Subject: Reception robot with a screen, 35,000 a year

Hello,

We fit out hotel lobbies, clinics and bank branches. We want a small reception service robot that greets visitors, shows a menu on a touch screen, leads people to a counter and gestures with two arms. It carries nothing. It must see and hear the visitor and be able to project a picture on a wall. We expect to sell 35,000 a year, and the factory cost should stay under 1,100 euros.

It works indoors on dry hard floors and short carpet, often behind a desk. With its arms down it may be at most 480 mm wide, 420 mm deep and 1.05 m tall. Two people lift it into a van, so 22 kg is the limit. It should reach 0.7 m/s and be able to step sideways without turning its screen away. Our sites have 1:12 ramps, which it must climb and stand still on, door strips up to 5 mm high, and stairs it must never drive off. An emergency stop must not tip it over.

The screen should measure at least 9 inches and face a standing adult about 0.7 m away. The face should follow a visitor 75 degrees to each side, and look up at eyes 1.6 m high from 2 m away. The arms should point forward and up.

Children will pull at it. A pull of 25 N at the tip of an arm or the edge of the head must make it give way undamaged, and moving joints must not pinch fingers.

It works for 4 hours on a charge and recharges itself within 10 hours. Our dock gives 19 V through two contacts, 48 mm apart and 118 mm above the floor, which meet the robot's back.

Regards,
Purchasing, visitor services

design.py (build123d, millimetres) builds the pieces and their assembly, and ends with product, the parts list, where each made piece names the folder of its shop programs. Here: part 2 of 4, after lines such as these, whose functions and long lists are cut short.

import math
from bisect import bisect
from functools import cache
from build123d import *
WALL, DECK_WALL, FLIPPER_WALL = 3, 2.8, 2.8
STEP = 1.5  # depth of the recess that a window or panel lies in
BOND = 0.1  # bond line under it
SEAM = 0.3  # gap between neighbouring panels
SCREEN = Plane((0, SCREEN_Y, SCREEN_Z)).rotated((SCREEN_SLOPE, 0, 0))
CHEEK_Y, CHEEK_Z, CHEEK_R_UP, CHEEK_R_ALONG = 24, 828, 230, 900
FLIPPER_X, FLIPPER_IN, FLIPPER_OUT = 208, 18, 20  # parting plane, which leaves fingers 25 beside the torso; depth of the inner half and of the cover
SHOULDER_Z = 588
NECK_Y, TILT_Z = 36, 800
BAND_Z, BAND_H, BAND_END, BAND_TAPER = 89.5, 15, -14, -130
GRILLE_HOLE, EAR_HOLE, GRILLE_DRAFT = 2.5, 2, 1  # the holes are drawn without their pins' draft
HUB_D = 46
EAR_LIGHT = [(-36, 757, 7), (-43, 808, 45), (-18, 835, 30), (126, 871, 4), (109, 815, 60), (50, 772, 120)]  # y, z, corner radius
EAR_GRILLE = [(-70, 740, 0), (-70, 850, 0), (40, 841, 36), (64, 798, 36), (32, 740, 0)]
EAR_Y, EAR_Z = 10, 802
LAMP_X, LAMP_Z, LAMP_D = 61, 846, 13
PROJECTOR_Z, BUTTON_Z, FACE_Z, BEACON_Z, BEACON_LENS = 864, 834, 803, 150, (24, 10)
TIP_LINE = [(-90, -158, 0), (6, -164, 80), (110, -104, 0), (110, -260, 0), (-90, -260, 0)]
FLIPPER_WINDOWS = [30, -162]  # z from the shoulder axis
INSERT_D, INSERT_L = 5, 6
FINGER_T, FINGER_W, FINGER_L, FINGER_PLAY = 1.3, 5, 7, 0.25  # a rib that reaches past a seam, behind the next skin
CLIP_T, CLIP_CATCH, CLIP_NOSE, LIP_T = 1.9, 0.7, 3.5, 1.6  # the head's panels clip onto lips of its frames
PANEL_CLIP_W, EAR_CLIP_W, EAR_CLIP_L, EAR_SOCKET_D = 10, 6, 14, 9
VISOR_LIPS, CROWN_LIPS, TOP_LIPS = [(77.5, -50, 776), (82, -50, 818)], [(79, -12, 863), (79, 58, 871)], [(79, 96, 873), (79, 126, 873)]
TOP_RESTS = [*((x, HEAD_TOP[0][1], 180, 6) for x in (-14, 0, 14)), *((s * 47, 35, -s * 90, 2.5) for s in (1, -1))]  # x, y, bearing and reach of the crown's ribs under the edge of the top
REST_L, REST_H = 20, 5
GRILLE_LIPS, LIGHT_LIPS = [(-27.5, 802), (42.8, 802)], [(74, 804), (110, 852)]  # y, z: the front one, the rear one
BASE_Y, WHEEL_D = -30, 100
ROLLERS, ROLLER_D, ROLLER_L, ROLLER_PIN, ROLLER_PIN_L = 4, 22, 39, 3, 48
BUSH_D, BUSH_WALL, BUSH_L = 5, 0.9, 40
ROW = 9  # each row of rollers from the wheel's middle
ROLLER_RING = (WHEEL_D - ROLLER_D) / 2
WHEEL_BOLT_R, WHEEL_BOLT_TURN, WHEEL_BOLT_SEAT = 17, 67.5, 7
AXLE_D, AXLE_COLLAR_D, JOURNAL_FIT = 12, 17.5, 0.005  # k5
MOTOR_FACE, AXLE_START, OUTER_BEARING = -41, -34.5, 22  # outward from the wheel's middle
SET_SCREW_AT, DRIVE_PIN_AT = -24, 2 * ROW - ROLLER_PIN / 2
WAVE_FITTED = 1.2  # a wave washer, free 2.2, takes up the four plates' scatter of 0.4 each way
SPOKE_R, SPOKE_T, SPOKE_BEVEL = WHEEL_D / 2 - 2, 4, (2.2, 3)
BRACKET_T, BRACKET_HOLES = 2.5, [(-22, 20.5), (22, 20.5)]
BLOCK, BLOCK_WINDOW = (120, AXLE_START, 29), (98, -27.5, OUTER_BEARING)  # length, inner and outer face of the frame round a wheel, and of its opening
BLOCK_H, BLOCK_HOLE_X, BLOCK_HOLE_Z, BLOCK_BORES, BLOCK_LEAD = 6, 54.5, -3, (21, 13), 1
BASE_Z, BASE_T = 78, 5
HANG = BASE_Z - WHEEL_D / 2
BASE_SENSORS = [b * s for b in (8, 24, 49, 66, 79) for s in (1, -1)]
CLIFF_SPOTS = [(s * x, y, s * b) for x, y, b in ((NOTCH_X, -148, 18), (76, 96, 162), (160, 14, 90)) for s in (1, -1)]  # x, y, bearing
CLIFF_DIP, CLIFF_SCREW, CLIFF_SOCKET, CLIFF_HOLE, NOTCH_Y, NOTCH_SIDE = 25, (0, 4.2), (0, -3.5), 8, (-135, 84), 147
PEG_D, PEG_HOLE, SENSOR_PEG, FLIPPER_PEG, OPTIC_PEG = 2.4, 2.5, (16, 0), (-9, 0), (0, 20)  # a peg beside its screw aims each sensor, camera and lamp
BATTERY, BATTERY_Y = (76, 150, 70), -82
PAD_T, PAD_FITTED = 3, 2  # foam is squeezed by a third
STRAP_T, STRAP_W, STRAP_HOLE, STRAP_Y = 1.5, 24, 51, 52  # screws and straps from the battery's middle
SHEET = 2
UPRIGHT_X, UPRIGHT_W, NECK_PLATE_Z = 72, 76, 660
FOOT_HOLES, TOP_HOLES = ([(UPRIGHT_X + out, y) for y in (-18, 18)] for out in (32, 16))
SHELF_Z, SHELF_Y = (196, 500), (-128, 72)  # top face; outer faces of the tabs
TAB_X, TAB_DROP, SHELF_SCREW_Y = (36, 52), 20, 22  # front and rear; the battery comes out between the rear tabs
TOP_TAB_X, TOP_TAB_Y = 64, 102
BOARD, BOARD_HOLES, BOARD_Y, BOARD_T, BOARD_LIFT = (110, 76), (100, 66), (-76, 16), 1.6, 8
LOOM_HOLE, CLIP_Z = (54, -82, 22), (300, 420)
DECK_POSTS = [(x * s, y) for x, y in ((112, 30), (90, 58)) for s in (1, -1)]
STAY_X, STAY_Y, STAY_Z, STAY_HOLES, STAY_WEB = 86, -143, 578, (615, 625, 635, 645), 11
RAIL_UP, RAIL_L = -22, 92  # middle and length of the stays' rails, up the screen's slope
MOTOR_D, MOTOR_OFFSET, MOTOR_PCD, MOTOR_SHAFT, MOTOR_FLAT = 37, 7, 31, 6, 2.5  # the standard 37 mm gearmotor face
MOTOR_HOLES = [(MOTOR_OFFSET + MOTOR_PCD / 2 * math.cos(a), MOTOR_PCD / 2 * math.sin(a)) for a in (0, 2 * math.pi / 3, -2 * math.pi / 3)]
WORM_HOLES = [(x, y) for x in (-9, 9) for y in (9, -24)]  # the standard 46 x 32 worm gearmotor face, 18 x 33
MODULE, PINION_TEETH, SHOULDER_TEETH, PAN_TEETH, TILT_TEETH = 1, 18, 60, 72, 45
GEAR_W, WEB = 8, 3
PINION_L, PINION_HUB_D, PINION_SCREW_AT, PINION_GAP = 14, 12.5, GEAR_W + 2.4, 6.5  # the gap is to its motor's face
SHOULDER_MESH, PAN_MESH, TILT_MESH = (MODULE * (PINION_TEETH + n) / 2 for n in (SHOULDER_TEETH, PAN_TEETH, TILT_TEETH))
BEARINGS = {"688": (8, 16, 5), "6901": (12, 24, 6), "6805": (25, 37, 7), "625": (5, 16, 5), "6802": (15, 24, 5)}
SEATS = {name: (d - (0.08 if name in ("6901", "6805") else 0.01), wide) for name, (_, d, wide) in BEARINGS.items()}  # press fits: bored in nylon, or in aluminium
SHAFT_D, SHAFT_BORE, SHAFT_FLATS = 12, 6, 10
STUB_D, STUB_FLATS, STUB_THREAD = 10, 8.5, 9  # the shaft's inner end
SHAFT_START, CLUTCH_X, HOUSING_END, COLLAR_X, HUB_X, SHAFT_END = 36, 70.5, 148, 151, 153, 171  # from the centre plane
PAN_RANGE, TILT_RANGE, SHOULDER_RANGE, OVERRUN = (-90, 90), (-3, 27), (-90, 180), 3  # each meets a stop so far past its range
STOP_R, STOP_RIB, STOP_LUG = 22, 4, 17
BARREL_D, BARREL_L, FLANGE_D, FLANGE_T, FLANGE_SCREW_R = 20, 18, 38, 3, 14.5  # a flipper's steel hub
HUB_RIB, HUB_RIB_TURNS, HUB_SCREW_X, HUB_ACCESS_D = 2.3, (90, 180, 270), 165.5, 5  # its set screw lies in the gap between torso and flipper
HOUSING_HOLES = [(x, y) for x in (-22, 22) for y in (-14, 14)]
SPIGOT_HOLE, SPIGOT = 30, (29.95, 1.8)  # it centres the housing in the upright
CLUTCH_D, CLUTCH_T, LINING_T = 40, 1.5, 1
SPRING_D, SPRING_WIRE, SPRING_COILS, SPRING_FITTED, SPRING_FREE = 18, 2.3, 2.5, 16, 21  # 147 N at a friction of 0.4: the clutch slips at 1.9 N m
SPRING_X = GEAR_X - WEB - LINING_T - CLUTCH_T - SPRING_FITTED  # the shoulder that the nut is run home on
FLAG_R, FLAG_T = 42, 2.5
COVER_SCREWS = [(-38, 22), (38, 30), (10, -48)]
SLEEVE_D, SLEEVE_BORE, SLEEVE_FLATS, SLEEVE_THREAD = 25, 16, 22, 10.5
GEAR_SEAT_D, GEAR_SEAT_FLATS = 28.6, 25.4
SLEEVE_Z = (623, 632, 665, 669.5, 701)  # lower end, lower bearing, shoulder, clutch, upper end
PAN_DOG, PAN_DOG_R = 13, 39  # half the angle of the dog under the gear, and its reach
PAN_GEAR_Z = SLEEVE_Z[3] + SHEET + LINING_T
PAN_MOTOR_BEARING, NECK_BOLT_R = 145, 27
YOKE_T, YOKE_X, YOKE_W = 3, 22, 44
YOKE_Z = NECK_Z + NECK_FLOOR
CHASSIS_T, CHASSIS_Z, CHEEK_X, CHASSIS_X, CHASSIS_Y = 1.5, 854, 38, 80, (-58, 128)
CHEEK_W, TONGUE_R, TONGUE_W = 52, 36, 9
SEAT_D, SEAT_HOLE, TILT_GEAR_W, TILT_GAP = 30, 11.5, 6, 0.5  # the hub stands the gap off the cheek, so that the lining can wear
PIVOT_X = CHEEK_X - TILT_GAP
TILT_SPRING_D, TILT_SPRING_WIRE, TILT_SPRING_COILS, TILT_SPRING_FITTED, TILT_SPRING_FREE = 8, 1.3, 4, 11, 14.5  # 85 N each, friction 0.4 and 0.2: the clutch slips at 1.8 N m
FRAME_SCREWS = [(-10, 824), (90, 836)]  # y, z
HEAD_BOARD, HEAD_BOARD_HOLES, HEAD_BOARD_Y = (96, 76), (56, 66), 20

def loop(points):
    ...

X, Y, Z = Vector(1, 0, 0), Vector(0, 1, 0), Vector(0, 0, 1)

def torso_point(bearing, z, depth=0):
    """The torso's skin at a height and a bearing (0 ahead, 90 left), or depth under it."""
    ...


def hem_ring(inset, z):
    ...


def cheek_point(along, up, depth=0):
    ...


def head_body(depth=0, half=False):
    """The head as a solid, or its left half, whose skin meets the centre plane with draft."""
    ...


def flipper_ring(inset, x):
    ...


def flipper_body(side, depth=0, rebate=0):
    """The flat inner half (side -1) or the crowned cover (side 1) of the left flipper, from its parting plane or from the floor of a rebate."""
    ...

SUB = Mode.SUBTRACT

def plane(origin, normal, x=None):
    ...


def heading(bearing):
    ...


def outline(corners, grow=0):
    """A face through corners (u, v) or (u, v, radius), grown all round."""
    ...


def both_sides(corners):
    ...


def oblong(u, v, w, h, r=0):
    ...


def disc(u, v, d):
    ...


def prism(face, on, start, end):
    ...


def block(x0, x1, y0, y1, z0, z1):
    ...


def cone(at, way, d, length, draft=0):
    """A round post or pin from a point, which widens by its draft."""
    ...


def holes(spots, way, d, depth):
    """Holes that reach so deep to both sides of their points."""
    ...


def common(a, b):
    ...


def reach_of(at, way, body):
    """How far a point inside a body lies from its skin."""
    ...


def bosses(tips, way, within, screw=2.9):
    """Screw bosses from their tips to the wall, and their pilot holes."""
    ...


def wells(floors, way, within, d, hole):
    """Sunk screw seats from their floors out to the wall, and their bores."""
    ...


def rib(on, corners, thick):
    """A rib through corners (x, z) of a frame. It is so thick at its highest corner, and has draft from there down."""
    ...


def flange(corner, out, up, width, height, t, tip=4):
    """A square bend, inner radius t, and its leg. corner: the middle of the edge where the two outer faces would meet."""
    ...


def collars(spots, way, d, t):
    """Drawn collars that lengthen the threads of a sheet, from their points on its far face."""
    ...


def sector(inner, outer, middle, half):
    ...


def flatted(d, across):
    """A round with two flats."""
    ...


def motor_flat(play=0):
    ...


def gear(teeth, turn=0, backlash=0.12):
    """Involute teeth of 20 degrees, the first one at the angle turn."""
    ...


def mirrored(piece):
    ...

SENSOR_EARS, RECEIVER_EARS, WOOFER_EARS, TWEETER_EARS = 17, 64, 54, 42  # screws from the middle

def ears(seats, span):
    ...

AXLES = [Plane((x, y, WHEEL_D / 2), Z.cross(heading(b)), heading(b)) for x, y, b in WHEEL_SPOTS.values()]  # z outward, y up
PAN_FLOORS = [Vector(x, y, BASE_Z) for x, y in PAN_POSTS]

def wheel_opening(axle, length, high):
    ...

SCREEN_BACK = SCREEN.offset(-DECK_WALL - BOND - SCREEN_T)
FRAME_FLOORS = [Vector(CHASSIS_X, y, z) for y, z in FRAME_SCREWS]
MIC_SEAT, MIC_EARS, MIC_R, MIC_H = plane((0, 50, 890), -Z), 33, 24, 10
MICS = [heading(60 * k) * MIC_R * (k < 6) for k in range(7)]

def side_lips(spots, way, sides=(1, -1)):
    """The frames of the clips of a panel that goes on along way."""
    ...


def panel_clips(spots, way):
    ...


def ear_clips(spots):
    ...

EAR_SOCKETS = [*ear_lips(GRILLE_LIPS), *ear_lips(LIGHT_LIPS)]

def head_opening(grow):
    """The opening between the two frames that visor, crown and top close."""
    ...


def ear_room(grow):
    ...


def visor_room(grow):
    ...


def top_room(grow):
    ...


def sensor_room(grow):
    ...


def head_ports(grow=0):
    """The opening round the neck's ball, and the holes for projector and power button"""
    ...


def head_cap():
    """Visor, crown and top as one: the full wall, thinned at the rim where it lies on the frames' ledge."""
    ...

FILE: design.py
@cache
def make_left_head_frame():
    within = head_body(WALL - 0.7)
    tubes, bores = (a + b for a, b in zip(wells(FRAME_FLOORS, X, within, 8, 3.4), wells([s.origin for s in EAR_SOCKETS], X, within, EAR_SOCKET_D, 0)))
    slots = [prism(oblong(-CLIP_T / 2 - SEAM, 0, CLIP_T + 2 * SEAM, EAR_CLIP_W + 2 * SEAM), s, -WALL - 1, 1) for s in EAR_SOCKETS]
    lips = [common(rib(Plane(on.origin, on.z_dir, -X), [(0, 0), (0.4, -30), (-LIP_T - 0.4, -30), (-LIP_T, 0)], PANEL_CLIP_W + 8), within)
            for on in (*side_lips(VISOR_LIPS, Y, [1]), *side_lips(CROWN_LIPS + TOP_LIPS, -Z, [1]))]
    with BuildPart() as p:
        add(common(head_body(0, True), block(BOND, 120, -120, 200, 700, 950)))
        add(head_body(WALL, True), mode=SUB)
        add(head_opening(-4), mode=SUB)
        add(head_opening(0) - head_body(STEP), mode=SUB)
        add(ear_room(0) - head_body(STEP), mode=SUB)
        add([prism(f, Plane.YZ, 90, 120) for f in (oblong(EAR_Y - 2, EAR_Z - 8, 48, 36, 18), oblong(66, 832, 24, 34, 10))], mode=SUB)  # for air and light
        add([*tubes, *lips])
        add([*bores, *slots], mode=SUB)
        add(head_ports(), mode=SUB)
    return p.part


def make_right_head_frame():
    return mirrored(make_left_head_frame())


def make_visor():
    with BuildPart() as p:
        add(common(head_cap(), visor_room(0)))
        add(sensor_room(SEAM / 2) - head_body(STEP), mode=SUB)
        add(sensor_room(-3), mode=SUB)
        add([cone((x, -50, LAMP_Z), -Y, d, 40) for x, d in ((LAMP_X, LAMP_D + 1), (-LAMP_X, 8))], mode=SUB)
        add(panel_clips(VISOR_LIPS, Y))
    return p.part


def make_sensor_window():
    with BuildPart() as p:
        add(common(head_body(), sensor_room(0)))
        add(head_body(STEP - BOND), mode=SUB)
    return p.part


def top_rest(x, y, bearing, reach):
    """A rib of the crown that bears the top when a hand pats it"""
    under_top, foot = head_body(WALL + BOND), Vector(x, y, TILT_Z)
    on = Plane(foot + Z * reach_of(foot, Z, under_top), heading(bearing), -Z)
    whole = rib(on, [(reach, -WALL), (reach - 0.2, REST_H), (-REST_L + 0.2, REST_H), (-REST_L, -WALL)], FINGER_T)
    return common(whole, head_body(WALL - 0.7)) - (top_room(SEAM) - under_top)


def make_crown_panel():
    with BuildPart() as p:
        add(head_cap())
        add([visor_room(SEAM), top_room(SEAM)], mode=SUB)
        add([*panel_clips(CROWN_LIPS, -Z), *(top_rest(*spot) for spot in TOP_RESTS)])
    return p.part


def make_head_top():
    posts, pilots = bosses(ears([MIC_SEAT], MIC_EARS), Z, head_body(STEP))
    ports = [MIC_SEAT.origin + v + Z * (MIC_H + PAD_FITTED) for v in MICS]  # each microphone's port ends in a flat seat for the gasket
    with BuildPart() as p:
        add(common(head_cap(), top_room(0)))
        add([*posts, *panel_clips(TOP_LIPS, -Z), *(cone(v, Z, 7, 3, 1) for v in ports)])
        add([*pilots, *(cone(v, Z, 1.7, 8, -1) for v in ports)], mode=SUB)
    return p.part


def make_microphone_gasket():
    """It seals each microphone to its own port"""
    with BuildPart() as p:
        with BuildSketch():
            Circle(MIC_R + 5)
            with Locations(MICS):
                Circle(3 / 2, mode=SUB)
        extrude(amount=PAD_T)
    return p.part


@cache
def ear_panel():
    return common(head_body(), ear_room(-SEAM / 2)) - head_body(STEP - BOND)


@cache
def make_left_ear_light():
    with BuildPart() as p:
        add(ear_panel())
        add(prism(outline(EAR_GRILLE, SEAM / 2), Plane.YZ, 70, 130), mode=SUB)
        add(ear_clips(LIGHT_LIPS))
    return p.part


def ear_mouths():
    field = [outline(EAR_LIGHT, -3), outline(EAR_GRILLE, -3)]
    spots = [Vector(EAR_Y, EAR_Z) + heading(60 * k / ring) * 5 * ring for ring in range(1, 8) for k in range(6 * ring)] + [Vector(EAR_Y, EAR_Z)]
    return [cheek_point(v.X - CHEEK_Y, v.Y - CHEEK_Z) for v in spots if all(f.is_inside(v) for f in field)]


@cache
def make_left_ear_grille(pierced=True):
    with BuildPart() as p:
        add(common(ear_panel(), prism(outline(EAR_GRILLE), Plane.YZ, 70, 130)))
        add(ear_clips(GRILLE_LIPS))
        if pierced:
            add(holes(ear_mouths(), X, EAR_HOLE, STEP + 0.5), mode=SUB)
    return p.part


def make_right_ear_light():
    return mirrored(make_left_ear_light())


def make_right_ear_grille(**stage):
    return mirrored(make_left_ear_grille(**stage))


# ---- Flippers: the origin lies where the shoulder axis meets the parting plane ---------------------
HUB_FLOOR = HUB_X - FLIPPER_X
FLANGE_TIPS = [Vector(COLLAR_X + BARREL_L - FLIPPER_X, FLANGE_SCREW_R, 0).rotate(Axis.X, 45 + 90 * k) for k in range(4)]
HUB_ACCESS = Vector(HUB_SCREW_X - FLIPPER_X, HUB_D / 2, 0)
COVER_TIPS = [Vector(0, y, z) for y, z in COVER_SCREWS]
WINDOW_L, WINDOW_W = 13, 9
STOP_TURN = sum(SHOULDER_RANGE) / 2 - 90


@cache
def flipper_edge(z):
    """A plane on the flipper's front edge at the parting: z points out of the edge, x along the shoulder axis."""
    edge = loop(flipper_ring(0, 0))
    _, spot = min((abs(p.Z - z) + max(p.Y, 0), k / 600) for k in range(600) for p in [edge @ (k / 600)])
    return Plane(edge @ spot, X, (edge % spot).cross(X))


def flipper_seats():
    """Where the two obstacle sensors and the lamp are screwed on."""
    edges = [flipper_edge(z) for z in FLIPPER_WINDOWS]
    return [*(Plane(e.from_local_coords((-1, -12, -13)), e.y_dir, X) for e in edges), Plane((-1, 24, -72), -Z, X)]


def flipper_rim(shallow, deep, x0, x1):
    return Solid.extrude(Face(loop(flipper_ring(shallow, x0)), [loop(flipper_ring(deep, x0))]), X * (x1 - x0))


def window_shape(grow):
    return outline([(-WINDOW_L - grow, -WINDOW_W / 2 - grow, 4), (grow * 40, -WINDOW_W / 2 - grow - 0.2), (grow * 40, WINDOW_W / 2 + grow + 0.2), (-WINDOW_L - grow, WINDOW_W / 2 + grow, 4)])


@cache
def make_left_flipper_shell(pierced=True):
    within, post = flipper_body(-1, STEP), FLANGE_TIPS[0].X - HUB_FLOOR - WALL
    tubes, bores = wells(COVER_TIPS, -X, within, 7, 3.2)
    pegs = [s.from_local_coords(FLIPPER_PEG) for s in flipper_seats()[:2]]
    posts, pilots = bosses([*(s.origin for s in flipper_seats()), *pegs], -X, within)
    # A wall from each sensor to its window keeps the emitter's light from the receiver
    dividers = [common(rib(Plane(e.origin, e.z_dir, X), [(-3.2, -0.5), (-3, -FLIPPER_IN), (-8.9, -FLIPPER_IN), (-8.7, -0.5)], 1.2), within) for e in map(flipper_edge, FLIPPER_WINDOWS)]
    with BuildPart() as p:
        add(flipper_body(-1))
        add(cone((HUB_FLOOR, 0, 0), X, HUB_D - 1, -HUB_FLOOR - 10, 1.5))
        add([flipper_body(-1, FLIPPER_WALL), cone((HUB_FLOOR + WALL, 0, 0), X, HUB_D - 1 - 2 * FLIPPER_WALL, -HUB_FLOOR, 1.5)], mode=SUB)
        add(holes([X * HUB_FLOOR], X, BARREL_D + 0.2, WALL + 1), mode=SUB)
        with BuildSketch(Plane.YZ.offset(HUB_FLOOR + WALL - 0.5)):  # ribs that wedge in the notches of the hub's flange and take its torque
            add([oblong(FLANGE_D / 2 - 0.6, 0, 5.6, HUB_RIB + 0.3).rotate(Axis.Z, turn) for turn in HUB_RIB_TURNS])
        extrude(amount=post + FLANGE_T + 0.5, taper=0.6)
        add([cone(v, -X, 6.4, post + 0.5, 0.7) for v in FLANGE_TIPS])
        add([cone(v, -X, 2.4, post, -0.55) for v in FLANGE_TIPS], mode=SUB)
        low, high = SHOULDER_RANGE
        stop = math.degrees(math.asin(STOP_RIB / 2 / (STOP_R - 4)))
        with BuildSketch(Plane.YZ.offset(HUB_FLOOR + 0.5)):  # the stop lug
            add(sector(STOP_R - 4, STOP_R, STOP_TURN, 180 - (high - low) / 2 - OVERRUN - stop))
        extrude(amount=-STOP_LUG - 0.5, taper=1)
        add(flipper_rim(1.6, FLIPPER_WALL - 0.15, -0.5, 2))
        add([*tubes, *posts])
        add([*bores, *pilots, *holes(pegs, X, PEG_HOLE, 2.5), *(prism(window_shape(BOND), flipper_edge(z), -5, 3) for z in FLIPPER_WINDOWS)], mode=SUB)
        add(dividers)
        if pierced:
            add(holes([HUB_ACCESS], Y, HUB_ACCESS_D, 5), mode=SUB)
    return p.part


@cache
def flipper_lid():
    return flipper_body(1) - (flipper_body(1, FLIPPER_WALL, 2.2) + Solid.extrude(Face(loop(flipper_ring(1.5, -2))), X * 4.2))


@cache
def make_left_flipper_cover():
    within = flipper_body(1, STEP)
    with BuildPart() as p:
        add(flipper_lid())
        add(prism(outline(TIP_LINE, SEAM), Plane.YZ, -10, 40), mode=SUB)
        lengths = [reach_of(tip, X, within) for tip in COVER_TIPS]
        add([cone(tip, X, 6.4, length, 0.7) - cone(tip, X, 2.4, length - 2, -0.6) for tip, length in zip(COVER_TIPS, lengths)])
    return p.part


@cache
def make_left_flipper_tip():
    with BuildPart() as p:
        add(flipper_lid())
        add(prism(outline(TIP_LINE), Plane.YZ, -10, 40), mode=Mode.INTERSECT)
    return p.part


def make_right_flipper_shell(**stage):
    return mirrored(make_left_flipper_shell(**stage))


def make_right_flipper_cover():
    return mirrored(make_left_flipper_cover())


def make_right_flipper_tip():
    return mirrored(make_left_flipper_tip())


def make_flipper_window():
    with BuildPart() as p:
        extrude(window_shape(0), 2.8)
        fillet(p.edges().group_by(Axis.Z)[-1], 0.8)
    return p.part


# ---- Wheels and their drives -----------------------------------------------------------
def around(radius, count, first=0):
    return [Vector(radius, 0, 0).rotate(Axis.Z, first + 360 * k / count) for k in range(count)]


def turned(profile):
    with BuildPart() as p:
        with BuildSketch(Plane.XZ):
            add(outline(profile))
        revolve()
    return p.part


def make_wheel_plate():
    """Four of these, face to face in pairs, clamp the pins of the two rows of rollers. The bevel lets a spoke ride up a mat's edge that it meets sideways."""
    end, deep = BUSH_L / 2 + 0.2, ROLLER_RING - ROLLER_D / 2 - 1.2
    with BuildPart() as p:
        with BuildSketch():
            Circle(SPOKE_R)
            with PolarLocations(0, ROLLERS):
                add(outline(both_sides([(8, deep, 20), (end, deep + 4, 1), (end, WHEEL_D)])), mode=SUB)
        extrude(amount=SPOKE_T, taper=1)
        add(turned([(SPOKE_R - SPOKE_BEVEL[0], SPOKE_T), (SPOKE_R, SPOKE_T - SPOKE_BEVEL[1]), (SPOKE_R, SPOKE_T)]), mode=SUB)
        add(cone(Z * ROW, -Z, AXLE_D + 8, ROW - 1, 1))
        for high, turn in ((ROW, WHEEL_BOLT_TURN), (WHEEL_BOLT_SEAT, -WHEEL_BOLT_TURN)):  # the tall bosses meet between the rows; heads and nuts bear on the short ones
            add([cone(v + Z * high, -Z, 7.5, high - 1, 1) for v in around(WHEEL_BOLT_R, 4, turn)])
        add([cone((0, 0, 0), Z, AXLE_D + 0.05, ROW, 0.5), *(cone(v, Z, 3.2, ROW, 0.6) for v in around(WHEEL_BOLT_R, 8, WHEEL_BOLT_TURN))], mode=SUB)
        add([h for v in around(ROLLER_RING, ROLLERS) for h in holes([v], Z.cross(v).normalized(), ROLLER_PIN, ROLLER_PIN_L / 2 + 0.2)], mode=SUB)
        with BuildSketch(Plane.XY.offset(ROW - ROLLER_PIN)):  # the drive pin lies in this slot
            Rectangle(AXLE_D + 10, ROLLER_PIN + 0.1, rotation=45)
        extrude(amount=ROLLER_PIN, mode=SUB)
    return p.part


def make_omni_roller():
    end = math.sqrt((WHEEL_D / 2) ** 2 - (ROLLER_L / 2) ** 2) - ROLLER_RING
    with BuildPart() as p:
        with BuildSketch(Plane.XZ):
            with BuildLine():
                ThreePointArc((end, -ROLLER_L / 2), (ROLLER_D / 2, 0), (end, ROLLER_L / 2))
                Polyline((end, ROLLER_L / 2), (BUSH_D / 2, ROLLER_L / 2), (BUSH_D / 2, -ROLLER_L / 2), (end, -ROLLER_L / 2))
            make_face()
        revolve()
    return p.part


def make_roller_bush():
    """It runs greased over its whole length on the pin, and its ends keep the rubber off the spokes."""
    return tube(BUSH_D, BUSH_D - 2 * BUSH_WALL, BUSH_L)


AXLE_COLLAR, AXLE_JOURNAL, AXLE_BORE = -2 * ROW - WAVE_FITTED - AXLE_START, OUTER_BEARING - AXLE_START, 17
AXLE_L = AXLE_JOURNAL + BEARINGS["688"][2]
INNER_R, OUTER_R = ((BEARINGS[name][0] + JOURNAL_FIT) / 2 for name in ("6802", "688"))
AXLE = [(INNER_R - 0.5, 0), (INNER_R, 0.5), (INNER_R, BEARINGS["6802"][2]), (AXLE_COLLAR_D / 2, BEARINGS["6802"][2]), (AXLE_COLLAR_D / 2, AXLE_COLLAR), (AXLE_D / 2 - 0.03, AXLE_COLLAR),
        (AXLE_D / 2 - 0.03, AXLE_JOURNAL - 1), (AXLE_D / 2 - 0.8, AXLE_JOURNAL), (OUTER_R, AXLE_JOURNAL), (OUTER_R, AXLE_L - 0.5), (OUTER_R - 0.5, AXLE_L)]


def make_wheel_axle():
    with BuildPart() as p:
        add(turned([(0, AXLE_BORE + 1.8), (MOTOR_SHAFT / 2, AXLE_BORE), (MOTOR_SHAFT / 2, 0.4), (MOTOR_SHAFT / 2 + 0.4, 0), *AXLE, (0, AXLE_L)]))
        add([cone((0, 0, SET_SCREW_AT - AXLE_START), -Y, 4, 10), *holes([(0, 0, DRIVE_PIN_AT - AXLE_START)], Y, ROLLER_PIN, AXLE_D)], mode=SUB)
    return p.part


def motor_holes(face):
    return [*holes([face.origin], face.z_dir, 12.1, 4), *holes([face.from_local_coords(h) for h in MOTOR_HOLES], face.z_dir, 3.4, 4)]


def make_motor_bracket():
    """It takes the motor's torque only. The motor centres itself in the axle, and the two screws in their wide holes are tightened last."""
    with BuildPart() as p:
        with BuildSketch():
            add(outline(both_sides([(7, -19.5, 6), (29, -5, 6), (29, HANG - 1, 4)])))
            with Locations(BRACKET_HOLES):
                Circle(5 / 2, mode=SUB)
        extrude(amount=BRACKET_T)
        add(motor_holes(Plane.XY), mode=SUB)
    return p.part


BRACKET_SEAT = MOTOR_FACE + BRACKET_T
BRACKET_THREAD = BLOCK_WINDOW[1] - BRACKET_SEAT
BLOCK_SEATS = [(z, *SEATS[name], bore) for name, z, bore in zip(("6802", "688"), (AXLE_START, OUTER_BEARING), BLOCK_BORES)]  # start, diameter, width, bore of the shoulder


def bearing_block_casting():
    """A frame round the wheel, with an ear for each bearing and two pads for the motor's bracket."""
    top = Plane((0, HANG + 0.6, 0), X, -Y)
    with BuildPart() as p:
        with BuildSketch(top):
            for (length, near, far), r, mode in ((BLOCK, 24, Mode.ADD), (BLOCK_WINDOW, 14, SUB)):
                add(oblong(0, (near + far) / 2, length, far - near, r), mode=mode)
        extrude(amount=HANG + 18, taper=1)
        for (z, seat, wide, bore), span in zip(BLOCK_SEATS, ((-50, 0), (0, 50))):
            r, floor = round(seat) / 2 + 3.5, z + wide - 0.4
            add(prism(outline(both_sides([(r - 2, -r, r - 0.5), (r + 4, HANG - BLOCK_H, 3), (70, HANG - BLOCK_H), (70, -30)])), Plane.XY, *span), mode=SUB)
            add([cone(Z * floor, -Z, seat - 1.5, wide + 1, 3.5), cone(Z * floor, Z, bore, 4, -3.5)], mode=SUB)
        with BuildSketch(top):
            add([oblong(x, BRACKET_SEAT + (BRACKET_THREAD - 0.6) / 2, 10, BRACKET_THREAD + 0.6, 1) for x, _ in BRACKET_HOLES])
        extrude(amount=13, taper=1)
        add([cone((*h, BRACKET_SEAT - 1), Z, 3.1, BRACKET_THREAD - 1, -2) for h in BRACKET_HOLES], mode=SUB)
    return p.part


def make_bearing_block():
    """Both seats and the pads are cut in one set-up, so the axle's bearings are in line and the motor is square to them."""
    with BuildPart() as p:
        add(bearing_block_casting())
        for z, seat, wide, _ in BLOCK_SEATS:
            add(turned([(0, z - 1), (seat / 2 + 1 + BLOCK_LEAD, z - 1), (seat / 2, z + BLOCK_LEAD), (seat / 2, z + wide), (0, z + wide)]), mode=SUB)
        add([block(-70, 70, HANG, HANG + 5, -50, 50), block(-70, 70, 0, HANG, -50, BRACKET_SEAT)], mode=SUB)
        add([*holes([(s * BLOCK_HOLE_X, HANG, BLOCK_HOLE_Z) for s in (1, -1)], Y, 4.5, BLOCK_H), *(cone((*h, BRACKET_SEAT), Z, 4, BRACKET_THREAD) for h in BRACKET_HOLES)], mode=SUB)
    return p.part


# ---- Frame -------------------------------------------------------------------------
SIDES = [Plane((0, 0, 0), Y * s, X * s) for s in (1, -1)]  # z outward, y up


def sensor_seat(bearing):
    """An obstacle sensor on the base plate: y looks out through the band."""
    spot = torso_point(bearing, BAND_Z, 12)
    along = (torso_point(bearing, BAND_Z) - spot).normalized().cross(Z)
    return Plane(Vector(spot.X, spot.Y, BASE_Z + BASE_T) - along * 12, along, Z)


CLIFF_SEATS = [Plane((x, y, BASE_Z), heading(b).cross(Z), Z) for x, y, b in CLIFF_SPOTS]  # y looks out
CLIFF_SCREWS, CLIFF_SOCKETS = ([s.from_local_coords(at) for s in CLIFF_SEATS] for at in (CLIFF_SCREW, CLIFF_SOCKET))
BLOCK_SCREWS = [a.from_local_coords((s * BLOCK_HOLE_X, HANG, BLOCK_HOLE_Z)) for a in AXLES for s in (1, -1)]
FOOT_SCREWS, TOP_SCREWS = ([Vector(s * x, y, 0) for s in (1, -1) for x, y in spots] for spots in (FOOT_HOLES, TOP_HOLES))
STRAP_SCREWS = [Vector(s * STRAP_HOLE, BATTERY_Y + side * STRAP_Y, 0) for side in (-1, 1) for s in (1, -1)]
BASE_THREADS = {4: BLOCK_SCREWS + FOOT_SCREWS + STRAP_SCREWS + PAN_FLOORS, 3: [sensor_seat(b).origin for b in BASE_SENSORS]}
BASE_PEGS = [sensor_seat(b).from_local_coords(SENSOR_PEG) for b in BASE_SENSORS]


def make_base_plate():
    with BuildPart() as p:
        with BuildSketch():
            add(outline([(round(v.X), round(v.Y), 100) for v in hem_ring(4, 0)]))
            for d, spots in (*BASE_THREADS.items(), (PEG_HOLE, BASE_PEGS), (3.4, CLIFF_SCREWS), (CLIFF_HOLE, CLIFF_SOCKETS)):
                with Locations([(v.X, v.Y) for v in spots]):
                    Circle(d / 2, mode=SUB)
            with Locations(LOOM_HOLE[:2]):
                Circle(LOOM_HOLE[2] / 2, mode=SUB)
        extrude(amount=BASE_T)
        add([wheel_opening(a, 90, BASE_T) for a in AXLES], mode=SUB)
    return p.part


def make_battery_pad():
    with BuildPart() as p:
        with BuildSketch():
            RectangleRounded(BATTERY[0] - 6, BATTERY[1] - 6, 6)
        extrude(amount=PAD_T)
    return p.part


STRAP_H = BATTERY[2] + PAD_FITTED

def make_battery_strap():
    """Two of them lie across the battery, and the tongue of each stops one end. With the rear one off, the battery slides out."""
    t, x, y = STRAP_T, BATTERY[0] / 2 + STRAP_T + 0.5, BATTERY[1] / 2 + STRAP_T + 0.5 - STRAP_Y
    with BuildPart() as p:
        with BuildSketch():
            add(outline(both_sides([(x - 2 * t, -STRAP_W / 2), (x - 2 * t, STRAP_W / 2), (STRAP_W / 2, STRAP_W / 2, 5), (STRAP_W / 2, y - 2 * t)])))
        extrude(amount=t)
        add(flange((0, y, t), Y, -Z, STRAP_W, 24, t))
        for s in (1, -1):
            add([flange((s * x, 0, t), X * s, -Z, STRAP_W, STRAP_H - t, t, 0), flange((s * (x - t), 0, -STRAP_H), -Z, X * s, STRAP_W, 20, t)])
            add(holes([(s * STRAP_HOLE, 0, -STRAP_H)], Z, 4.5, 3), mode=SUB)
    return p.part


HOME_HOLES = [(x, SHOULDER_Z + FLAG_R - 4) for x in (-10, 10)]


def make_upright():
    low, high, t = BASE_Z + BASE_T, NECK_PLATE_Z, SHEET
    with BuildPart() as p:
        with BuildSketch():
            with Locations((0, (low + high) / 2)):
                Rectangle(UPRIGHT_W - 4 * t, high - low - 4 * t)
            for d, spots in ((SPIGOT_HOLE, [(0, SHOULDER_Z)]), (3, [(x, SHOULDER_Z + y) for x, y in HOUSING_HOLES]), (4.2, HOME_HOLES),
                             (4.5, [(s * SHELF_SCREW_Y, z - TAB_DROP) for s in (1, -1) for z in SHELF_Z])):
                with Locations(spots):
                    Circle(d / 2, mode=SUB)
        extrude(amount=t)
        add(motor_holes(Plane((0, SHOULDER_Z - SHOULDER_MESH, 0), -Y, Z)), mode=SUB)
        add([flange((s * UPRIGHT_W / 2, (low + high) / 2, 0), X * s, Z, high - low - 14, 24, t) for s in (1, -1)])
        for z, way, d, spots in ((low, -Y, 4.5, FOOT_HOLES), (high, Y, 4, TOP_HOLES)):
            add(flange((0, z, 0), way, Z, UPRIGHT_W - 22, spots[0][0] - UPRIGHT_X + 9, t))
            add(holes([(y, z, x - UPRIGHT_X) for x, y in spots], Y, d, 3), mode=SUB)
        add(holes([(0, z, STAY_X - UPRIGHT_X) for z in CLIP_Z], X, 3, UPRIGHT_W), mode=SUB)
        for s, heights in ((-1, STAY_HOLES[::2]), (1, STAY_HOLES[1::2])):  # the stay's screws ride on the key through the wide holes of the other flange
            for side, d in ((s, 5), (-s, 8)):
                add(holes([(side * UPRIGHT_W / 2, z, STAY_X - UPRIGHT_X) for z in heights], X, d, 3), mode=SUB)
        add([*collars([(x, SHOULDER_Z + y, 0) for x, y in HOUSING_HOLES], -Z, 3, t), *collars([(y, high - t, x - UPRIGHT_X) for x, y in TOP_HOLES], -Y, 4, t)])
        for s in (1, -1):
            add(collars([(s * (UPRIGHT_W / 2 - t), z, STAY_X - UPRIGHT_X) for z in CLIP_Z], X * -s, 3, t))
    return p.part


def corners_of(size, x=0, y=0, z=0):
    return [Vector(x + a * size[0] / 2, y + b * size[1] / 2, z) for a in (1, -1) for b in (1, -1)]


def make_shelf():
    t, (front, rear) = SHEET, SHELF_Y
    with BuildPart() as p:
        with BuildSketch():
            add(oblong(0, (front + rear) / 2, 2 * UPRIGHT_X - 4 * t, rear - front - 4 * t, 2))
            with Locations([(0, y) for y in BOARD_Y]):
                RectangleRounded(60, 30, 8, mode=SUB)  # air rises through it
                with GridLocations(*BOARD_HOLES, 2, 2):
                    Circle(4.2 / 2, mode=SUB)
            with Locations(STRAP_SCREWS[2:]):
                Circle(10 / 2, mode=SUB)  # the rear strap's screws go down through these, between the boards
        extrude(amount=t)
        for s in (1, -1):
            add(flange((s * UPRIGHT_X, 0, t), X * s, -Z, 62, TAB_DROP + 8, t))
            add(holes([(s * UPRIGHT_X, k * SHELF_SCREW_Y, t - TAB_DROP) for k in (1, -1)], X, 4, 3), mode=SUB)
            add(collars([(s * (UPRIGHT_X - t), k * SHELF_SCREW_Y, t - TAB_DROP) for k in (1, -1)], X * -s, 4, t))
            for x, y, way, d in zip(TAB_X, SHELF_Y, (-Y, Y), (3.9, 4)):
                add(flange((s * x, y, t), way, -Z, 20, TAB_DROP + 8, t))
                add(holes([(s * x, y, t - TAB_DROP)], Y, d, 3), mode=SUB)
            add(collars([(s * TAB_X[1], rear - t, t - TAB_DROP)], -Y, 4, t))
    return p.part


def make_deck_stay():
    """It ties the deck's front to an upright, and its rail bears the screen. y is up, x runs back from the deck's post, and z = 0 is its plain side."""
    t, back, heights, leg = SHEET, -STAY_Y - UPRIGHT_W / 2, [z - STAY_Z for z in STAY_HOLES], 2 * STAY_WEB - 3
    low, high = heights[0], heights[-1]

    def rail(up, under=0):
        spot = SCREEN_BACK.from_local_coords((0, RAIL_UP + up, -PAD_FITTED - under))
        return Vector(spot.Y - STAY_Y, spot.Z - STAY_Z)

    with BuildPart() as p:
        with BuildSketch():
            slope = [tuple(rail(s * RAIL_L / 2, 2 * t))[:2] for s in (1, -1)]
            add(outline([(-8, -2 * t), (-8, -16, 4), (20, -16, 20), (back - 2 * t, low - 12), (back - 2 * t, high + 7), *slope, (slope[1][0], -2 * t, 6)]))
        extrude(amount=t)
        add([flange((0, 0, 0), Y, Z, 16, leg, t), flange((back, (low + high) / 2, 0), X, Z, high - low + 14, leg, t), flange(rail(0), rail(0) - rail(0, 1), Z, RAIL_L, leg, t)])
        add([*holes([(0, 0, STAY_WEB)], Y, 4.5, 3), *holes([(back, y, STAY_WEB) for y in heights], X, 4, 3)], mode=SUB)
        add(collars([(back - t, y, STAY_WEB) for y in heights], -X, 4, t))
    return p.part


def make_screen_pad():
    """Firm foam on a stay's rail. The two press the screen into the deck with about 100 N, so that its tape only seals."""
    with BuildPart() as p:
        with BuildSketch():
            RectangleRounded(14, RAIL_L - 2, 3)
        extrude(amount=PAD_T)
    return p.part


PAN_MOTOR = Plane(Vector(0, NECK_Y, NECK_PLATE_Z) + heading(PAN_MOTOR_BEARING) * PAN_MESH, heading(PAN_MOTOR_BEARING), Z)
NECK_BOLTS = around(NECK_BOLT_R, 4)
PAN_SENSOR_SEAT = Plane((-SENSOR_PEG[0], NECK_Y - PAN_DOG_R + 2.5, NECK_PLATE_Z + SHEET))


def make_neck_plate():
    t, sensor = SHEET, Vector(PAN_SENSOR_SEAT.origin.X, PAN_SENSOR_SEAT.origin.Y)
    threads = [sensor, *(v + Y * NECK_Y for v in NECK_BOLTS)]
    with BuildPart() as p:
        with BuildSketch():
            add(outline(both_sides([(100, -30, 6), (122, 10, 10), (122, 48, 10), (84, TOP_TAB_Y - 2 * t, 6)])))
            for d, spots in ((43.4, [(0, NECK_Y)]), (3, threads), (PEG_HOLE, [sensor + SENSOR_PEG]), (4.5, TOP_SCREWS + [Vector(v) for v in DECK_POSTS])):
                with Locations(spots):
                    Circle(d / 2, mode=SUB)
            add([oblong(s * 53, 12, 30, 60, 8) for s in (1, -1)], mode=SUB)
        extrude(amount=t)
        add(motor_holes(PAN_MOTOR.offset(-NECK_PLATE_Z)), mode=SUB)
        for s in (1, -1):
            add(flange((s * TOP_TAB_X, TOP_TAB_Y, t), Y, -Z, 20, TAB_DROP + 8, t))
            add(holes([(s * TOP_TAB_X, TOP_TAB_Y, t - TAB_DROP)], Y, 4, 3), mode=SUB)
            add(collars([(s * TOP_TAB_X, TOP_TAB_Y - t, t - TAB_DROP)], -Y, 4, t))
        add(collars(threads, -Z, 3, t))
    return p.part


CONTACT_T = 0.8


def make_charging_contact():
    """Its tongue is a 6.3 x 0.8 blade terminal."""
    with BuildPart() as p:
        with BuildSketch():
            add(oblong(0, 1, 16, 33.6, 2))
            with Locations((0, 12)):
                Circle(3.2 / 2, mode=SUB)
        extrude(amount=CONTACT_T)
        add(flange((0, -17.4, CONTACT_T), -Y, -Z, 6.3, 13, CONTACT_T, 1))
    return p.part


# ---- Shoulder drives -------------------------------------------------------------------
HOUSING_L = HOUSING_END - UPRIGHT_X - SHEET


def bearing_tube(name, length, wide, narrow, stock, play=0):
    """A tube with a bearing seat in each end; its bore has draft toward both. With stock: as moulded, before the seats are bored."""
    seat, w = SEATS[name]
    r = seat / 2
    end = lambda deep: [(r - 0.6 * stock, 0), (r - stock, deep - stock), (r - 1, deep - stock)] if stock else [(r + 0.4, 0), (r, 0.4), (r, deep), (r - 1, deep)]
    return turned([(wide / 2, 0), (narrow / 2, length), *((x, length - z) for x, z in end(w + play)), (r - 1.35, length / 2), *end(w)[::-1]])


def make_shoulder_housing(stock=0):
    """Three gussets brace it; the fourth runs to its end, and stops the flipper's lug."""
    ribs = [(0, 26, 2.4, 36, 14), (180, 26, 2.4, 36, 14), (270, 19, 2.4, 36, 14), (90, STOP_R + 0.8, STOP_RIB + 1.4, HOUSING_L, STOP_R)]  # turn, reach, thickness, length, reach at its end
    with BuildPart() as p:
        with BuildSketch():
            RectangleRounded(54, 47, 5)
            Circle(14, mode=SUB)
            with Locations(HOUSING_HOLES):
                Circle(3.4 / 2, mode=SUB)
        extrude(amount=WEB)
        add(bearing_tube("6901", HOUSING_L, 30, 28.4, stock))
        bore, r, high = SEATS["6901"][0] / 2 - 0.6 * stock, SPIGOT[0] / 2 + stock, SPIGOT[1]
        add(turned([(bore, 0.4), (bore, 0.4 - high), (bore + 0.4, -high), (r - 0.4, -high), (r, 0.4 - high), (r, 0.4)]))
        for turn, reach, thick, length, end in ribs:
            sections = [(Pos(0, 0, z) * oblong((13 + r) / 2, 0, r - 13, thick - (z - WEB) / 50)).outer_wire() for z, r in ((WEB, reach), (length, end))]
            add(Solid.make_loft(sections, ruled=True).rotate(Axis.Z, turn))
    return p.part


BORE_CHAMFER = 0.8


def cable_bore(d, start, end):
    """From end to start, chamfered so that it spares the cables."""
    return [(d / 2 + BORE_CHAMFER, end), (d / 2, end - BORE_CHAMFER), (d / 2, start + BORE_CHAMFER), (d / 2 + BORE_CHAMFER, start)]


SHAFT = [(STUB_D / 2 - 0.6, SHAFT_START), (STUB_D / 2, SHAFT_START + 0.6), (STUB_D / 2, SPRING_X), (SHAFT_D / 2 - 0.2, SPRING_X), (SHAFT_D / 2, SPRING_X + 0.5), (SHAFT_D / 2, HOUSING_END),
         (7.75, HOUSING_END), (7.75, COLLAR_X), (SHAFT_D / 2, COLLAR_X), (SHAFT_D / 2, SHAFT_END - 1.4), (SHAFT_D / 2 - 1.4, SHAFT_END)]
SHAFT_FLAT_SPANS = [(SHAFT_FLATS, SHAFT_START, CLUTCH_X), (STUB_FLATS, SHAFT_START, SPRING_X), (SHAFT_FLATS, SHAFT_END, COLLAR_X)]  # across, end, shoulder


def make_shoulder_shaft():
    """z counts from the robot's centre plane. Both ends have two flats; the inner one is threaded M10 x 1."""
    with BuildPart() as p:
        add(turned([*SHAFT, *cable_bore(SHAFT_BORE, SHAFT_START, SHAFT_END)]))
        for across, *span in SHAFT_FLAT_SPANS:
            add([prism(oblong(s * (across / 2 + 2), 0, 4, SHAFT_D), Plane.XY, *sorted(span)) for s in (1, -1)], mode=SUB)
    return p.part


SPACERS = {"shoulder": (15.5, 12.2, UPRIGHT_X + SHEET - CLUTCH_X), "neck": (28, 25.2, SLEEVE_Z[2] - SLEEVE_Z[1] - 14),
           "pivot": (8, 5.1, PIVOT_X - 5 - YOKE_X - YOKE_T), "tilt": (5, 3.2, TILT_GAP + CHASSIS_T + TILT_SPRING_FITTED)}  # outside, bore, length


def tube(outside, bore, length):
    with BuildPart() as p:
        with BuildSketch():
            Circle(outside / 2)
            Circle(bore / 2, mode=SUB)
        extrude(amount=length)
    return p.part


def make_shoulder_spacer():
    return tube(*SPACERS["shoulder"])


def make_clutch_spring():
    return tube(SPRING_D, SPRING_D - 2 * SPRING_WIRE, SPRING_FITTED)


def make_clutch_plate():
    with BuildPart() as p:
        with BuildSketch():
            Circle(CLUTCH_D / 2)
            add(flatted(SHAFT_D + 0.15, SHAFT_FLATS + 0.1), mode=SUB)
        extrude(amount=CLUTCH_T)
    return p.part


def make_flipper_hub():
    """It is screwed into a flipper, and slides onto the shaft's flats up to the collar. One set screw takes up the play and keeps the flipper on."""
    with BuildPart() as p:
        with BuildSketch():
            Circle(BARREL_D / 2)
        extrude(amount=BARREL_L)
        with BuildSketch(Plane.XY.offset(BARREL_L)):
            Circle(FLANGE_D / 2)
            with PolarLocations(FLANGE_SCREW_R, 4, 45):
                Circle(3.2 / 2, mode=SUB)
            add([oblong(FLANGE_D / 2, 0, 7, HUB_RIB).rotate(Axis.Z, turn) for turn in HUB_RIB_TURNS], mode=SUB)
        extrude(amount=FLANGE_T)
        extrude(flatted(SHAFT_D + 0.08, SHAFT_FLATS + 0.08), BARREL_L + FLANGE_T, mode=SUB)
        add(cone((0, 0, HUB_SCREW_X - COLLAR_X), X, 4, BARREL_D), mode=SUB)
    return p.part


def make_home_flag():
    """The nut clamps it on the shaft's shoulder, so only the spring presses the linings. Its vane marks the hanging flipper."""
    with BuildPart() as p:
        with BuildSketch():
            add(outline(both_sides([(14, -12, 10), (5, FLAG_R, 2)])))
            add(flatted(STUB_D + 0.15, STUB_FLATS + 0.1), mode=SUB)
        extrude(amount=FLAG_T)
    return p.part


def rim_bore(teeth):
    return MODULE * (teeth - 2.5) - 5


def slip_gear(teeth, shaft):
    """It is free on its shaft, and two linings grip its web."""
    with BuildPart() as p:
        extrude(gear(teeth), GEAR_W)
        add([cone((0, 0, WEB), Z, rim_bore(teeth), GEAR_W, 1), cone((0, 0, 0), Z, shaft + 0.1, WEB)], mode=SUB)
    return p.part


def make_shoulder_gear():
    return slip_gear(SHOULDER_TEETH, SHAFT_D)


def make_pinion():
    """The flat in its bore drives it. With the set screw loose it comes off, and frees its motor."""
    with BuildPart() as p:
        extrude(gear(PINION_TEETH, 180 / PINION_TEETH), GEAR_W)
        extrude(disc(0, 0, PINION_HUB_D), PINION_L)
        extrude(motor_flat(0.04), PINION_L, mode=SUB)
        add(cone((0, 0, PINION_SCREW_AT), -Y, 3, PINION_HUB_D), mode=SUB)
    return p.part


# ---- Neck drives -----------------------------------------------------------------------
NECK_PLAY = 0.05  # the lower bearing's end play


def make_neck_housing(stock=0):
    """z points down from its top face. Two lugs stop the dog under the gear."""
    with BuildPart() as p:
        with BuildSketch():
            Circle(NECK_BOLT_R + 5)
            Circle(20, mode=SUB)
            with Locations(NECK_BOLTS):
                Circle(3.4 / 2, mode=SUB)
        extrude(amount=WEB)
        add(bearing_tube("6805", SLEEVE_Z[2] - SLEEVE_Z[1], 43.2, 42.4, stock, NECK_PLAY))
        with BuildSketch():
            add([sector(NECK_BOLT_R - 2, NECK_BOLT_R + 2, 90 + s * (PAN_RANGE[1] + OVERRUN + 2 * PAN_DOG), PAN_DOG) for s in (1, -1)])
        extrude(amount=SLEEVE_Z[2] - PAN_GEAR_Z + 0.7, taper=1)
    return p.part


SLEEVE = [(r, z - SLEEVE_Z[0]) for r, z in ((SLEEVE_D / 2 - 1, SLEEVE_Z[0]), (SLEEVE_D / 2, SLEEVE_Z[0] + 1), (SLEEVE_D / 2, SLEEVE_Z[2]), (GEAR_SEAT_D / 2, SLEEVE_Z[2]), (GEAR_SEAT_D / 2, YOKE_Z),
                                            (SLEEVE_D / 2, YOKE_Z), (SLEEVE_D / 2, SLEEVE_Z[4] - 1), (SLEEVE_D / 2 - 1, SLEEVE_Z[4]))]


def make_neck_sleeve():
    """Both ends have an M25 x 1.5 thread for a KM5 locknut. The upper one clamps the yoke on a shoulder, so that no plastic bears its load."""
    length = SLEEVE[-1][1]
    with BuildPart() as p:
        add(turned([*SLEEVE, *cable_bore(SLEEVE_BORE, 0, length)]))
        for across, start in ((GEAR_SEAT_FLATS, SLEEVE_Z[3]), (SLEEVE_FLATS, YOKE_Z)):
            add([prism(oblong(s * (across / 2 + 2), 0, 4, SLEEVE_D), Plane.XY, start - SLEEVE_Z[0], length) for s in (1, -1)], mode=SUB)
    return p.part


def make_neck_spacer():
    return tube(*SPACERS["neck"])


def make_pan_gear():
    return slip_gear(PAN_TEETH, GEAR_SEAT_D)


def pan_plate(*more):
    """It slides on the sleeve's flats and turns with them."""
    with BuildPart() as p:
        with BuildSketch():
            add([disc(0, 0, CLUTCH_D), *more])
            add(flatted(GEAR_SEAT_D + 0.15, GEAR_SEAT_FLATS + 0.1), mode=SUB)
        extrude(amount=SHEET)
    return p.part


def make_pan_clutch_plate():
    return pan_plate()


def make_pan_stop_plate():
    """Its dog lies on the head's side of the clutch: it meets the housing's lugs, and passes over the pan sensor when the head looks ahead."""
    flank = lambda r: (r * math.tan(math.radians(PAN_DOG)), -r)
    return pan_plate(outline(both_sides([flank(CLUTCH_D / 2 - 2), (*flank(PAN_DOG_R), 2)])))


TILT_MOTOR = Plane((YOKE_X, NECK_Y, TILT_Z + TILT_MESH), Y, X)
TILT_MIDDLE = Z.rotate(Axis.X, -sum(TILT_RANGE) / 2)  # from the pivot to the yoke's tongue; the head goes on along it


def make_yoke():
    """The left arm carries the tilt motor. The right one ends in the tongue that stops the head, and has two holes for a tie round the loom."""
    axis, t, tongue = TILT_Z - YOKE_Z, YOKE_T, TILT_MIDDLE * TONGUE_R
    with BuildPart() as p:
        with BuildSketch():
            Rectangle(2 * (YOKE_X - t), YOKE_W)
            add(flatted(SLEEVE_D + 0.15, SLEEVE_FLATS + 0.15), mode=SUB)
        extrude(amount=t)
        add([flange((s * (YOKE_X + t), 0, 0), X * s, Z, YOKE_W, axis + over, t, 7) for s, over in ((1, TILT_MESH + 16), (-1, tongue.Z - 1.5 * t))])
        add(flange((-YOKE_X, tongue.Y, axis + tongue.Z + t / 2), Z, -X, TONGUE_W, CHEEK_X + CHASSIS_T + 2 - YOKE_X, t, 1))
        add([*holes([(0, 0, axis)], X, 5, 2 * YOKE_X), *holes([(YOKE_X, 0, axis + TILT_MESH)], X, PINION_HUB_D + 1, 4), *holes([(YOKE_X, y, axis + TILT_MESH + z) for y, z in WORM_HOLES], X, 3.4, 4)], mode=SUB)
        add(holes([(-YOKE_X, y, 58) for y in (-10, 10)], X, 5, 4), mode=SUB)
    return p.part


def make_pivot_spacer():
    return tube(*SPACERS["pivot"])


SEAT_BORE, HUB_FLANGE = 13, TILT_GEAR_W + 2 * LINING_T - TILT_GAP
TILT_HUB = [(SEAT_D / 2 - 0.2, 0), (SEAT_D / 2, 0.2), (SEAT_D / 2, HUB_FLANGE), (CLUTCH_D / 2, HUB_FLANGE), (CLUTCH_D / 2, HUB_FLANGE + 2)], BEARINGS["625"][2]  # outside, depth of the seat
TILT_SEAT = [(SEAT_D / 2 - 0.8, 0), (SEAT_D / 2, 0.8), (SEAT_D / 2, 7.5)], BEARINGS["625"][2] + TILT_GAP


def tilt_ring(outside, deep):
    """A bearing's seat with two M3 holes; z points inward from the cheek of the chassis."""
    r, length = SEATS["625"][0] / 2, outside[-1][1]
    with BuildPart() as p:
        add(turned([*outside, (SEAT_BORE / 2, length), (SEAT_BORE / 2, deep), (r, deep), (r, 0.4), (r + 0.4, 0)]))
        add(holes([(s * SEAT_HOLE, 0, 0) for s in (1, -1)], Z, 3, length), mode=SUB)
    return p.part


def make_tilt_hub():
    """Two springs draw it toward the cheek, and squeeze the gear between its lining and the cheek."""
    return tilt_ring(*TILT_HUB)


def make_tilt_gear():
    """Its raised face rubs on the cheek of the chassis, which slides on over the chamfer."""
    with BuildPart() as p:
        extrude(gear(TILT_TEETH, 90), TILT_GEAR_W)
        add(turned([(0, -LINING_T), (CLUTCH_D / 2, -LINING_T), (CLUTCH_D / 2 + LINING_T, 0), (0, 0)]))
        add(holes([(0, 0, 0)], Z, SEAT_D + 0.2, TILT_GEAR_W), mode=SUB)
        add(turned([(SEAT_D / 2 + r, z) for r, z in ((2.2, -LINING_T), (3.9, -LINING_T), (3.7, 3.5), (2.4, 3.5))]), mode=SUB)  # it cores the ring
    return p.part


def make_tilt_spring():
    return tube(TILT_SPRING_D, TILT_SPRING_D - 2 * TILT_SPRING_WIRE, TILT_SPRING_FITTED)


def make_spring_sleeve():
    return tube(*SPACERS["tilt"])


def make_tilt_seat():
    return tilt_ring(*TILT_SEAT)


CHASSIS_TOP = CHASSIS_Z + CHASSIS_T
LAMP_SEAT, CAMERA_SEAT = (Plane((s * LAMP_X, -28, CHASSIS_Z), X, -Z) for s in (1, -1))  # y looks ahead
WIDE_CAMERA_SEAT, DEPTH_SEAT = Plane((47, -23, CHASSIS_TOP), -X, Z), Plane((-10, -29, CHASSIS_TOP), -X, Z)
PROJECTOR_SEAT, BUTTON_SEAT = Plane((0, 95, CHASSIS_TOP)), plane((0, CHASSIS_Y[1], BUTTON_Z), Y)
HUB_SEAT = Plane((-60, 106, CHASSIS_TOP), -Y, Z)
EAR_LAMP_SEATS = [Plane((s * (CHEEK_X + CHASSIS_T), NECK_Y + 15, 846), Y, X * s) for s in (1, -1)]
ANGLE_SEAT = plane((-CHEEK_X - CHASSIS_T - SPACERS["tilt"][2], NECK_Y, TILT_Z), -X)
DEPTH_EARS, PROJECTOR_EARS, STUD_L = 30, 35, 22


def make_head_chassis():
    t, (front, rear) = CHASSIS_T, CHASSIS_Y
    wing, waist, down = CHASSIS_X - 2 * t, CHEEK_X - t, Z * CHASSIS_Z
    with BuildPart() as p:
        with BuildSketch():
            add(outline(both_sides([(60, front + 2 * t, 4), (wing, -36, 4), (wing, 6, 3), (waist, 6, 1), (waist, 66, 1), (wing, 66, 3), (wing, 112, 4), (60, rear - 2 * t, 4)])))
            with Locations(corners_of(HEAD_BOARD_HOLES, 0, HEAD_BOARD_Y)):
                Circle(4.2 / 2, mode=SUB)
            add(oblong(0, HEAD_BOARD_Y, 40, 56, 8), mode=SUB)
        extrude(amount=t)
        add([flange((0, front, t), -Y, -Z, 102, 88, t), flange((0, rear, t), Y, -Z, 48, 34, t)])
        add(prism(oblong(0, FACE_Z - CHASSIS_Z, 80, 46, 8), Plane.XZ, -front - 3, -front + 3), mode=SUB)
        for s in (1, -1):
            add([flange((s * (CHEEK_X + t), NECK_Y, t), X * s, -Z, CHEEK_W, CHASSIS_TOP - TILT_Z + 18, t, 17), *(flange((s * CHASSIS_X, y, t), X * s, -Z, 18, CHASSIS_TOP - z + 7, t) for y, z in FRAME_SCREWS)])
        pivot = Vector(0, NECK_Y, TILT_Z) - down
        for s, reach, d in ((1, 0, SPACERS["tilt"][0] + 0.2), (-1, TONGUE_R - 2, 3.3)):  # the cheeks' slots pass over the pivot nuts and the tongue
            add(prism(oblong(0, reach / 2 - 15, 11, reach + 41, 5.5), Plane(pivot + X * s * CHEEK_X, TILT_MIDDLE.cross(X), X), -3, 3), mode=SUB)
            add(holes([pivot + (s * CHEEK_X, k * SEAT_HOLE, 0) for k in (1, -1)], X, d, 3), mode=SUB)
        add(prism(outline(both_sides([(13.6, 28.5), (17.6, 37, 2), (13, 40.5, 2)])), Plane(pivot - X * CHEEK_X, Y, X), -3, 3), mode=SUB)  # the tongue swings between the sides of this window
        add(holes([Vector(0, y, z) - down for y, z in (*FRAME_SCREWS, tuple(EAR_LAMP_SEATS[0].origin)[1:])], X, 3, 90), mode=SUB)
        add(holes([v - down for v in ears([BUTTON_SEAT], SENSOR_EARS)], Y, 3, 3), mode=SUB)
        on_top = [*(s.origin for s in (LAMP_SEAT, CAMERA_SEAT, WIDE_CAMERA_SEAT, HUB_SEAT)), *ears([DEPTH_SEAT], DEPTH_EARS), *ears([PROJECTOR_SEAT], PROJECTOR_EARS)]
        add(holes([v - down for v in on_top], Z, 3, 2), mode=SUB)
        add(holes([s.from_local_coords(OPTIC_PEG) - down for s in (LAMP_SEAT, CAMERA_SEAT, WIDE_CAMERA_SEAT)], Z, PEG_HOLE, 2), mode=SUB)
        add([*collars([(v.X, v.Y, t) for v in on_top[:2]], Z, 3, t), *collars([(v.X, v.Y, 0) for v in on_top[2:]], -Z, 3, t), *collars([v - down - Y * t for v in ears([BUTTON_SEAT], SENSOR_EARS)], -Y, 3, t)])
        for s, lamp in zip((1, -1), EAR_LAMP_SEATS):
            add(collars([lamp.origin - down - X * s * t, *((s * (CHASSIS_X - t), y, z - CHASSIS_Z) for y, z in FRAME_SCREWS)], X * -s, 3, t))
    return p.part


# ---- Circuit boards --------------------------------------------------------------------
def board(size, pattern):
    with BuildPart() as p:
        with BuildSketch():
            RectangleRounded(*size, 3)
            with GridLocations(*pattern, 2, 2):
                Circle(3.2 / 2, mode=SUB)
        extrude(amount=BOARD_T)
    return p.part


def make_motor_board():
    return board(BOARD, BOARD_HOLES)


def make_power_board():
    return board(BOARD, BOARD_HOLES)


def make_audio_board():
    return board(BOARD, BOARD_HOLES)


def make_head_board():
    return board(HEAD_BOARD, HEAD_BOARD_HOLES)


# ---- Bought parts, to their catalogue sizes -------------------------------------------------------
LUG = 2  # thickness under the screws of a bought module
COMPUTER_HOLES, COMPUTER_UP = (112, 60), -10
COMPUTER_SEAT = Plane(SCREEN_BACK.from_local_coords((0, COMPUTER_UP, -4)), X, -SCREEN.z_dir)
HEAD_FOIL, FLIPPER_FOIL = plane((28, 0, 880), Z), plane((0, 24, -178), X)  # under their plugs
LAMP_PLUG = Vector(48, -55, BOARD_T + 6)


def pan_screw(d, length, head, high, point=0):
    tip = [(0.1 * d, -length), (d / 2, point - length)] if point else [(0.38 * d, -length), (d / 2, 0.12 * d - length)]
    with BuildPart() as p:
        add(turned([(0, -length), *tip, (d / 2, 0), (head / 2, 0), (head / 2, high / 2), (0.3 * head, high), (0, high)]))
        with BuildSketch(Plane.XY.offset(high)):
            Rectangle(0.5 * head, 0.2 * d)
            Rectangle(0.2 * d, 0.5 * head)
        extrude(amount=-0.6 * high, mode=SUB)
    return p.part


def cap_screw(d, length, head, key):
    """Without a head, a set screw."""
    high = d if head else 0
    with BuildPart() as p:
        add(turned([(0, -length), (0.38 * d, -length), (d / 2, 0.12 * d - length), (d / 2, 0), *([(head / 2, 0), (head / 2, d)] if head else []), (0, high)]))
        with BuildSketch(Plane.XY.offset(high)):
            RegularPolygon(key / 2, 6, major_radius=False)
        extrude(amount=-d / 2, mode=SUB)
    return p.part


def nut(d, flats, high):
    with BuildPart() as p:
        with BuildSketch():
            RegularPolygon(flats / 2, 6, major_radius=False)
            Circle(d / 2, mode=SUB)
        extrude(amount=high)
    return p.part


def dowel(d, length):
    return turned([(0, 0), (d / 2 - 0.3, 0), (d / 2, 0.3), (d / 2, length - 0.3), (d / 2 - 0.3, length), (0, length)])


def make_insert():
    return turned([(2, 0), (INSERT_D / 2, 0), (INSERT_D / 2, -INSERT_L), (2, -INSERT_L)])


def make_locknut():
    with BuildPart() as p:
        add(turned([(SLEEVE_D / 2, 0), (14.3, 0), (19, 1.5), (19, 7), (SLEEVE_D / 2, 7)]))
        with PolarLocations(19, 4):
            Box(4, 5, 20, mode=SUB)
    return p.part


def race(name, inner):
    bore, outside, wide = BEARINGS[name]
    between = round(bore + 0.32 * (outside - bore), 1)
    return tube(between, bore, wide) if inner else tube(outside, between + 0.2, wide)


def gearmotor(gearbox, length):
    with BuildPart() as p:
        add([cone((MOTOR_OFFSET, 0, 0), -Z, MOTOR_D, gearbox), cone((MOTOR_OFFSET, 0, 0), -Z, MOTOR_D - 2.5, length - 9), cone((MOTOR_OFFSET, 0, 0), -Z, MOTOR_D - 7, length), cone((0, 0, 0), Z, 12, 6)])
        add([cone((0, 0, -8), Z, MOTOR_SHAFT + 0.04, 20), *holes(MOTOR_HOLES, Z, 3, 6)], mode=SUB)
    return p.part


def make_worm_motor():
    with BuildPart() as p:
        add([prism(oblong(0, -8, 32, 46, 3), Plane.XY, -23.5, -2), cone((0, -31, -12.75), -Y, 24.4, 31), cone((0, -31, -12.75), -Y, 21, 43), *(cone(h, -Z, 7, 2) for h in WORM_HOLES)])
        add([cone((0, 0, -8), Z, MOTOR_SHAFT + 0.04, 20), *holes(WORM_HOLES, Z, 3, 6)], mode=SUB)
    return p.part


def motor_shaft(length, plain=6):
    with BuildPart() as p:
        add([cone((0, 0, -8), Z, MOTOR_SHAFT - 0.02, 8 + plain), prism(motor_flat(-0.02), Plane.XY, plain, length)])
    return p.part
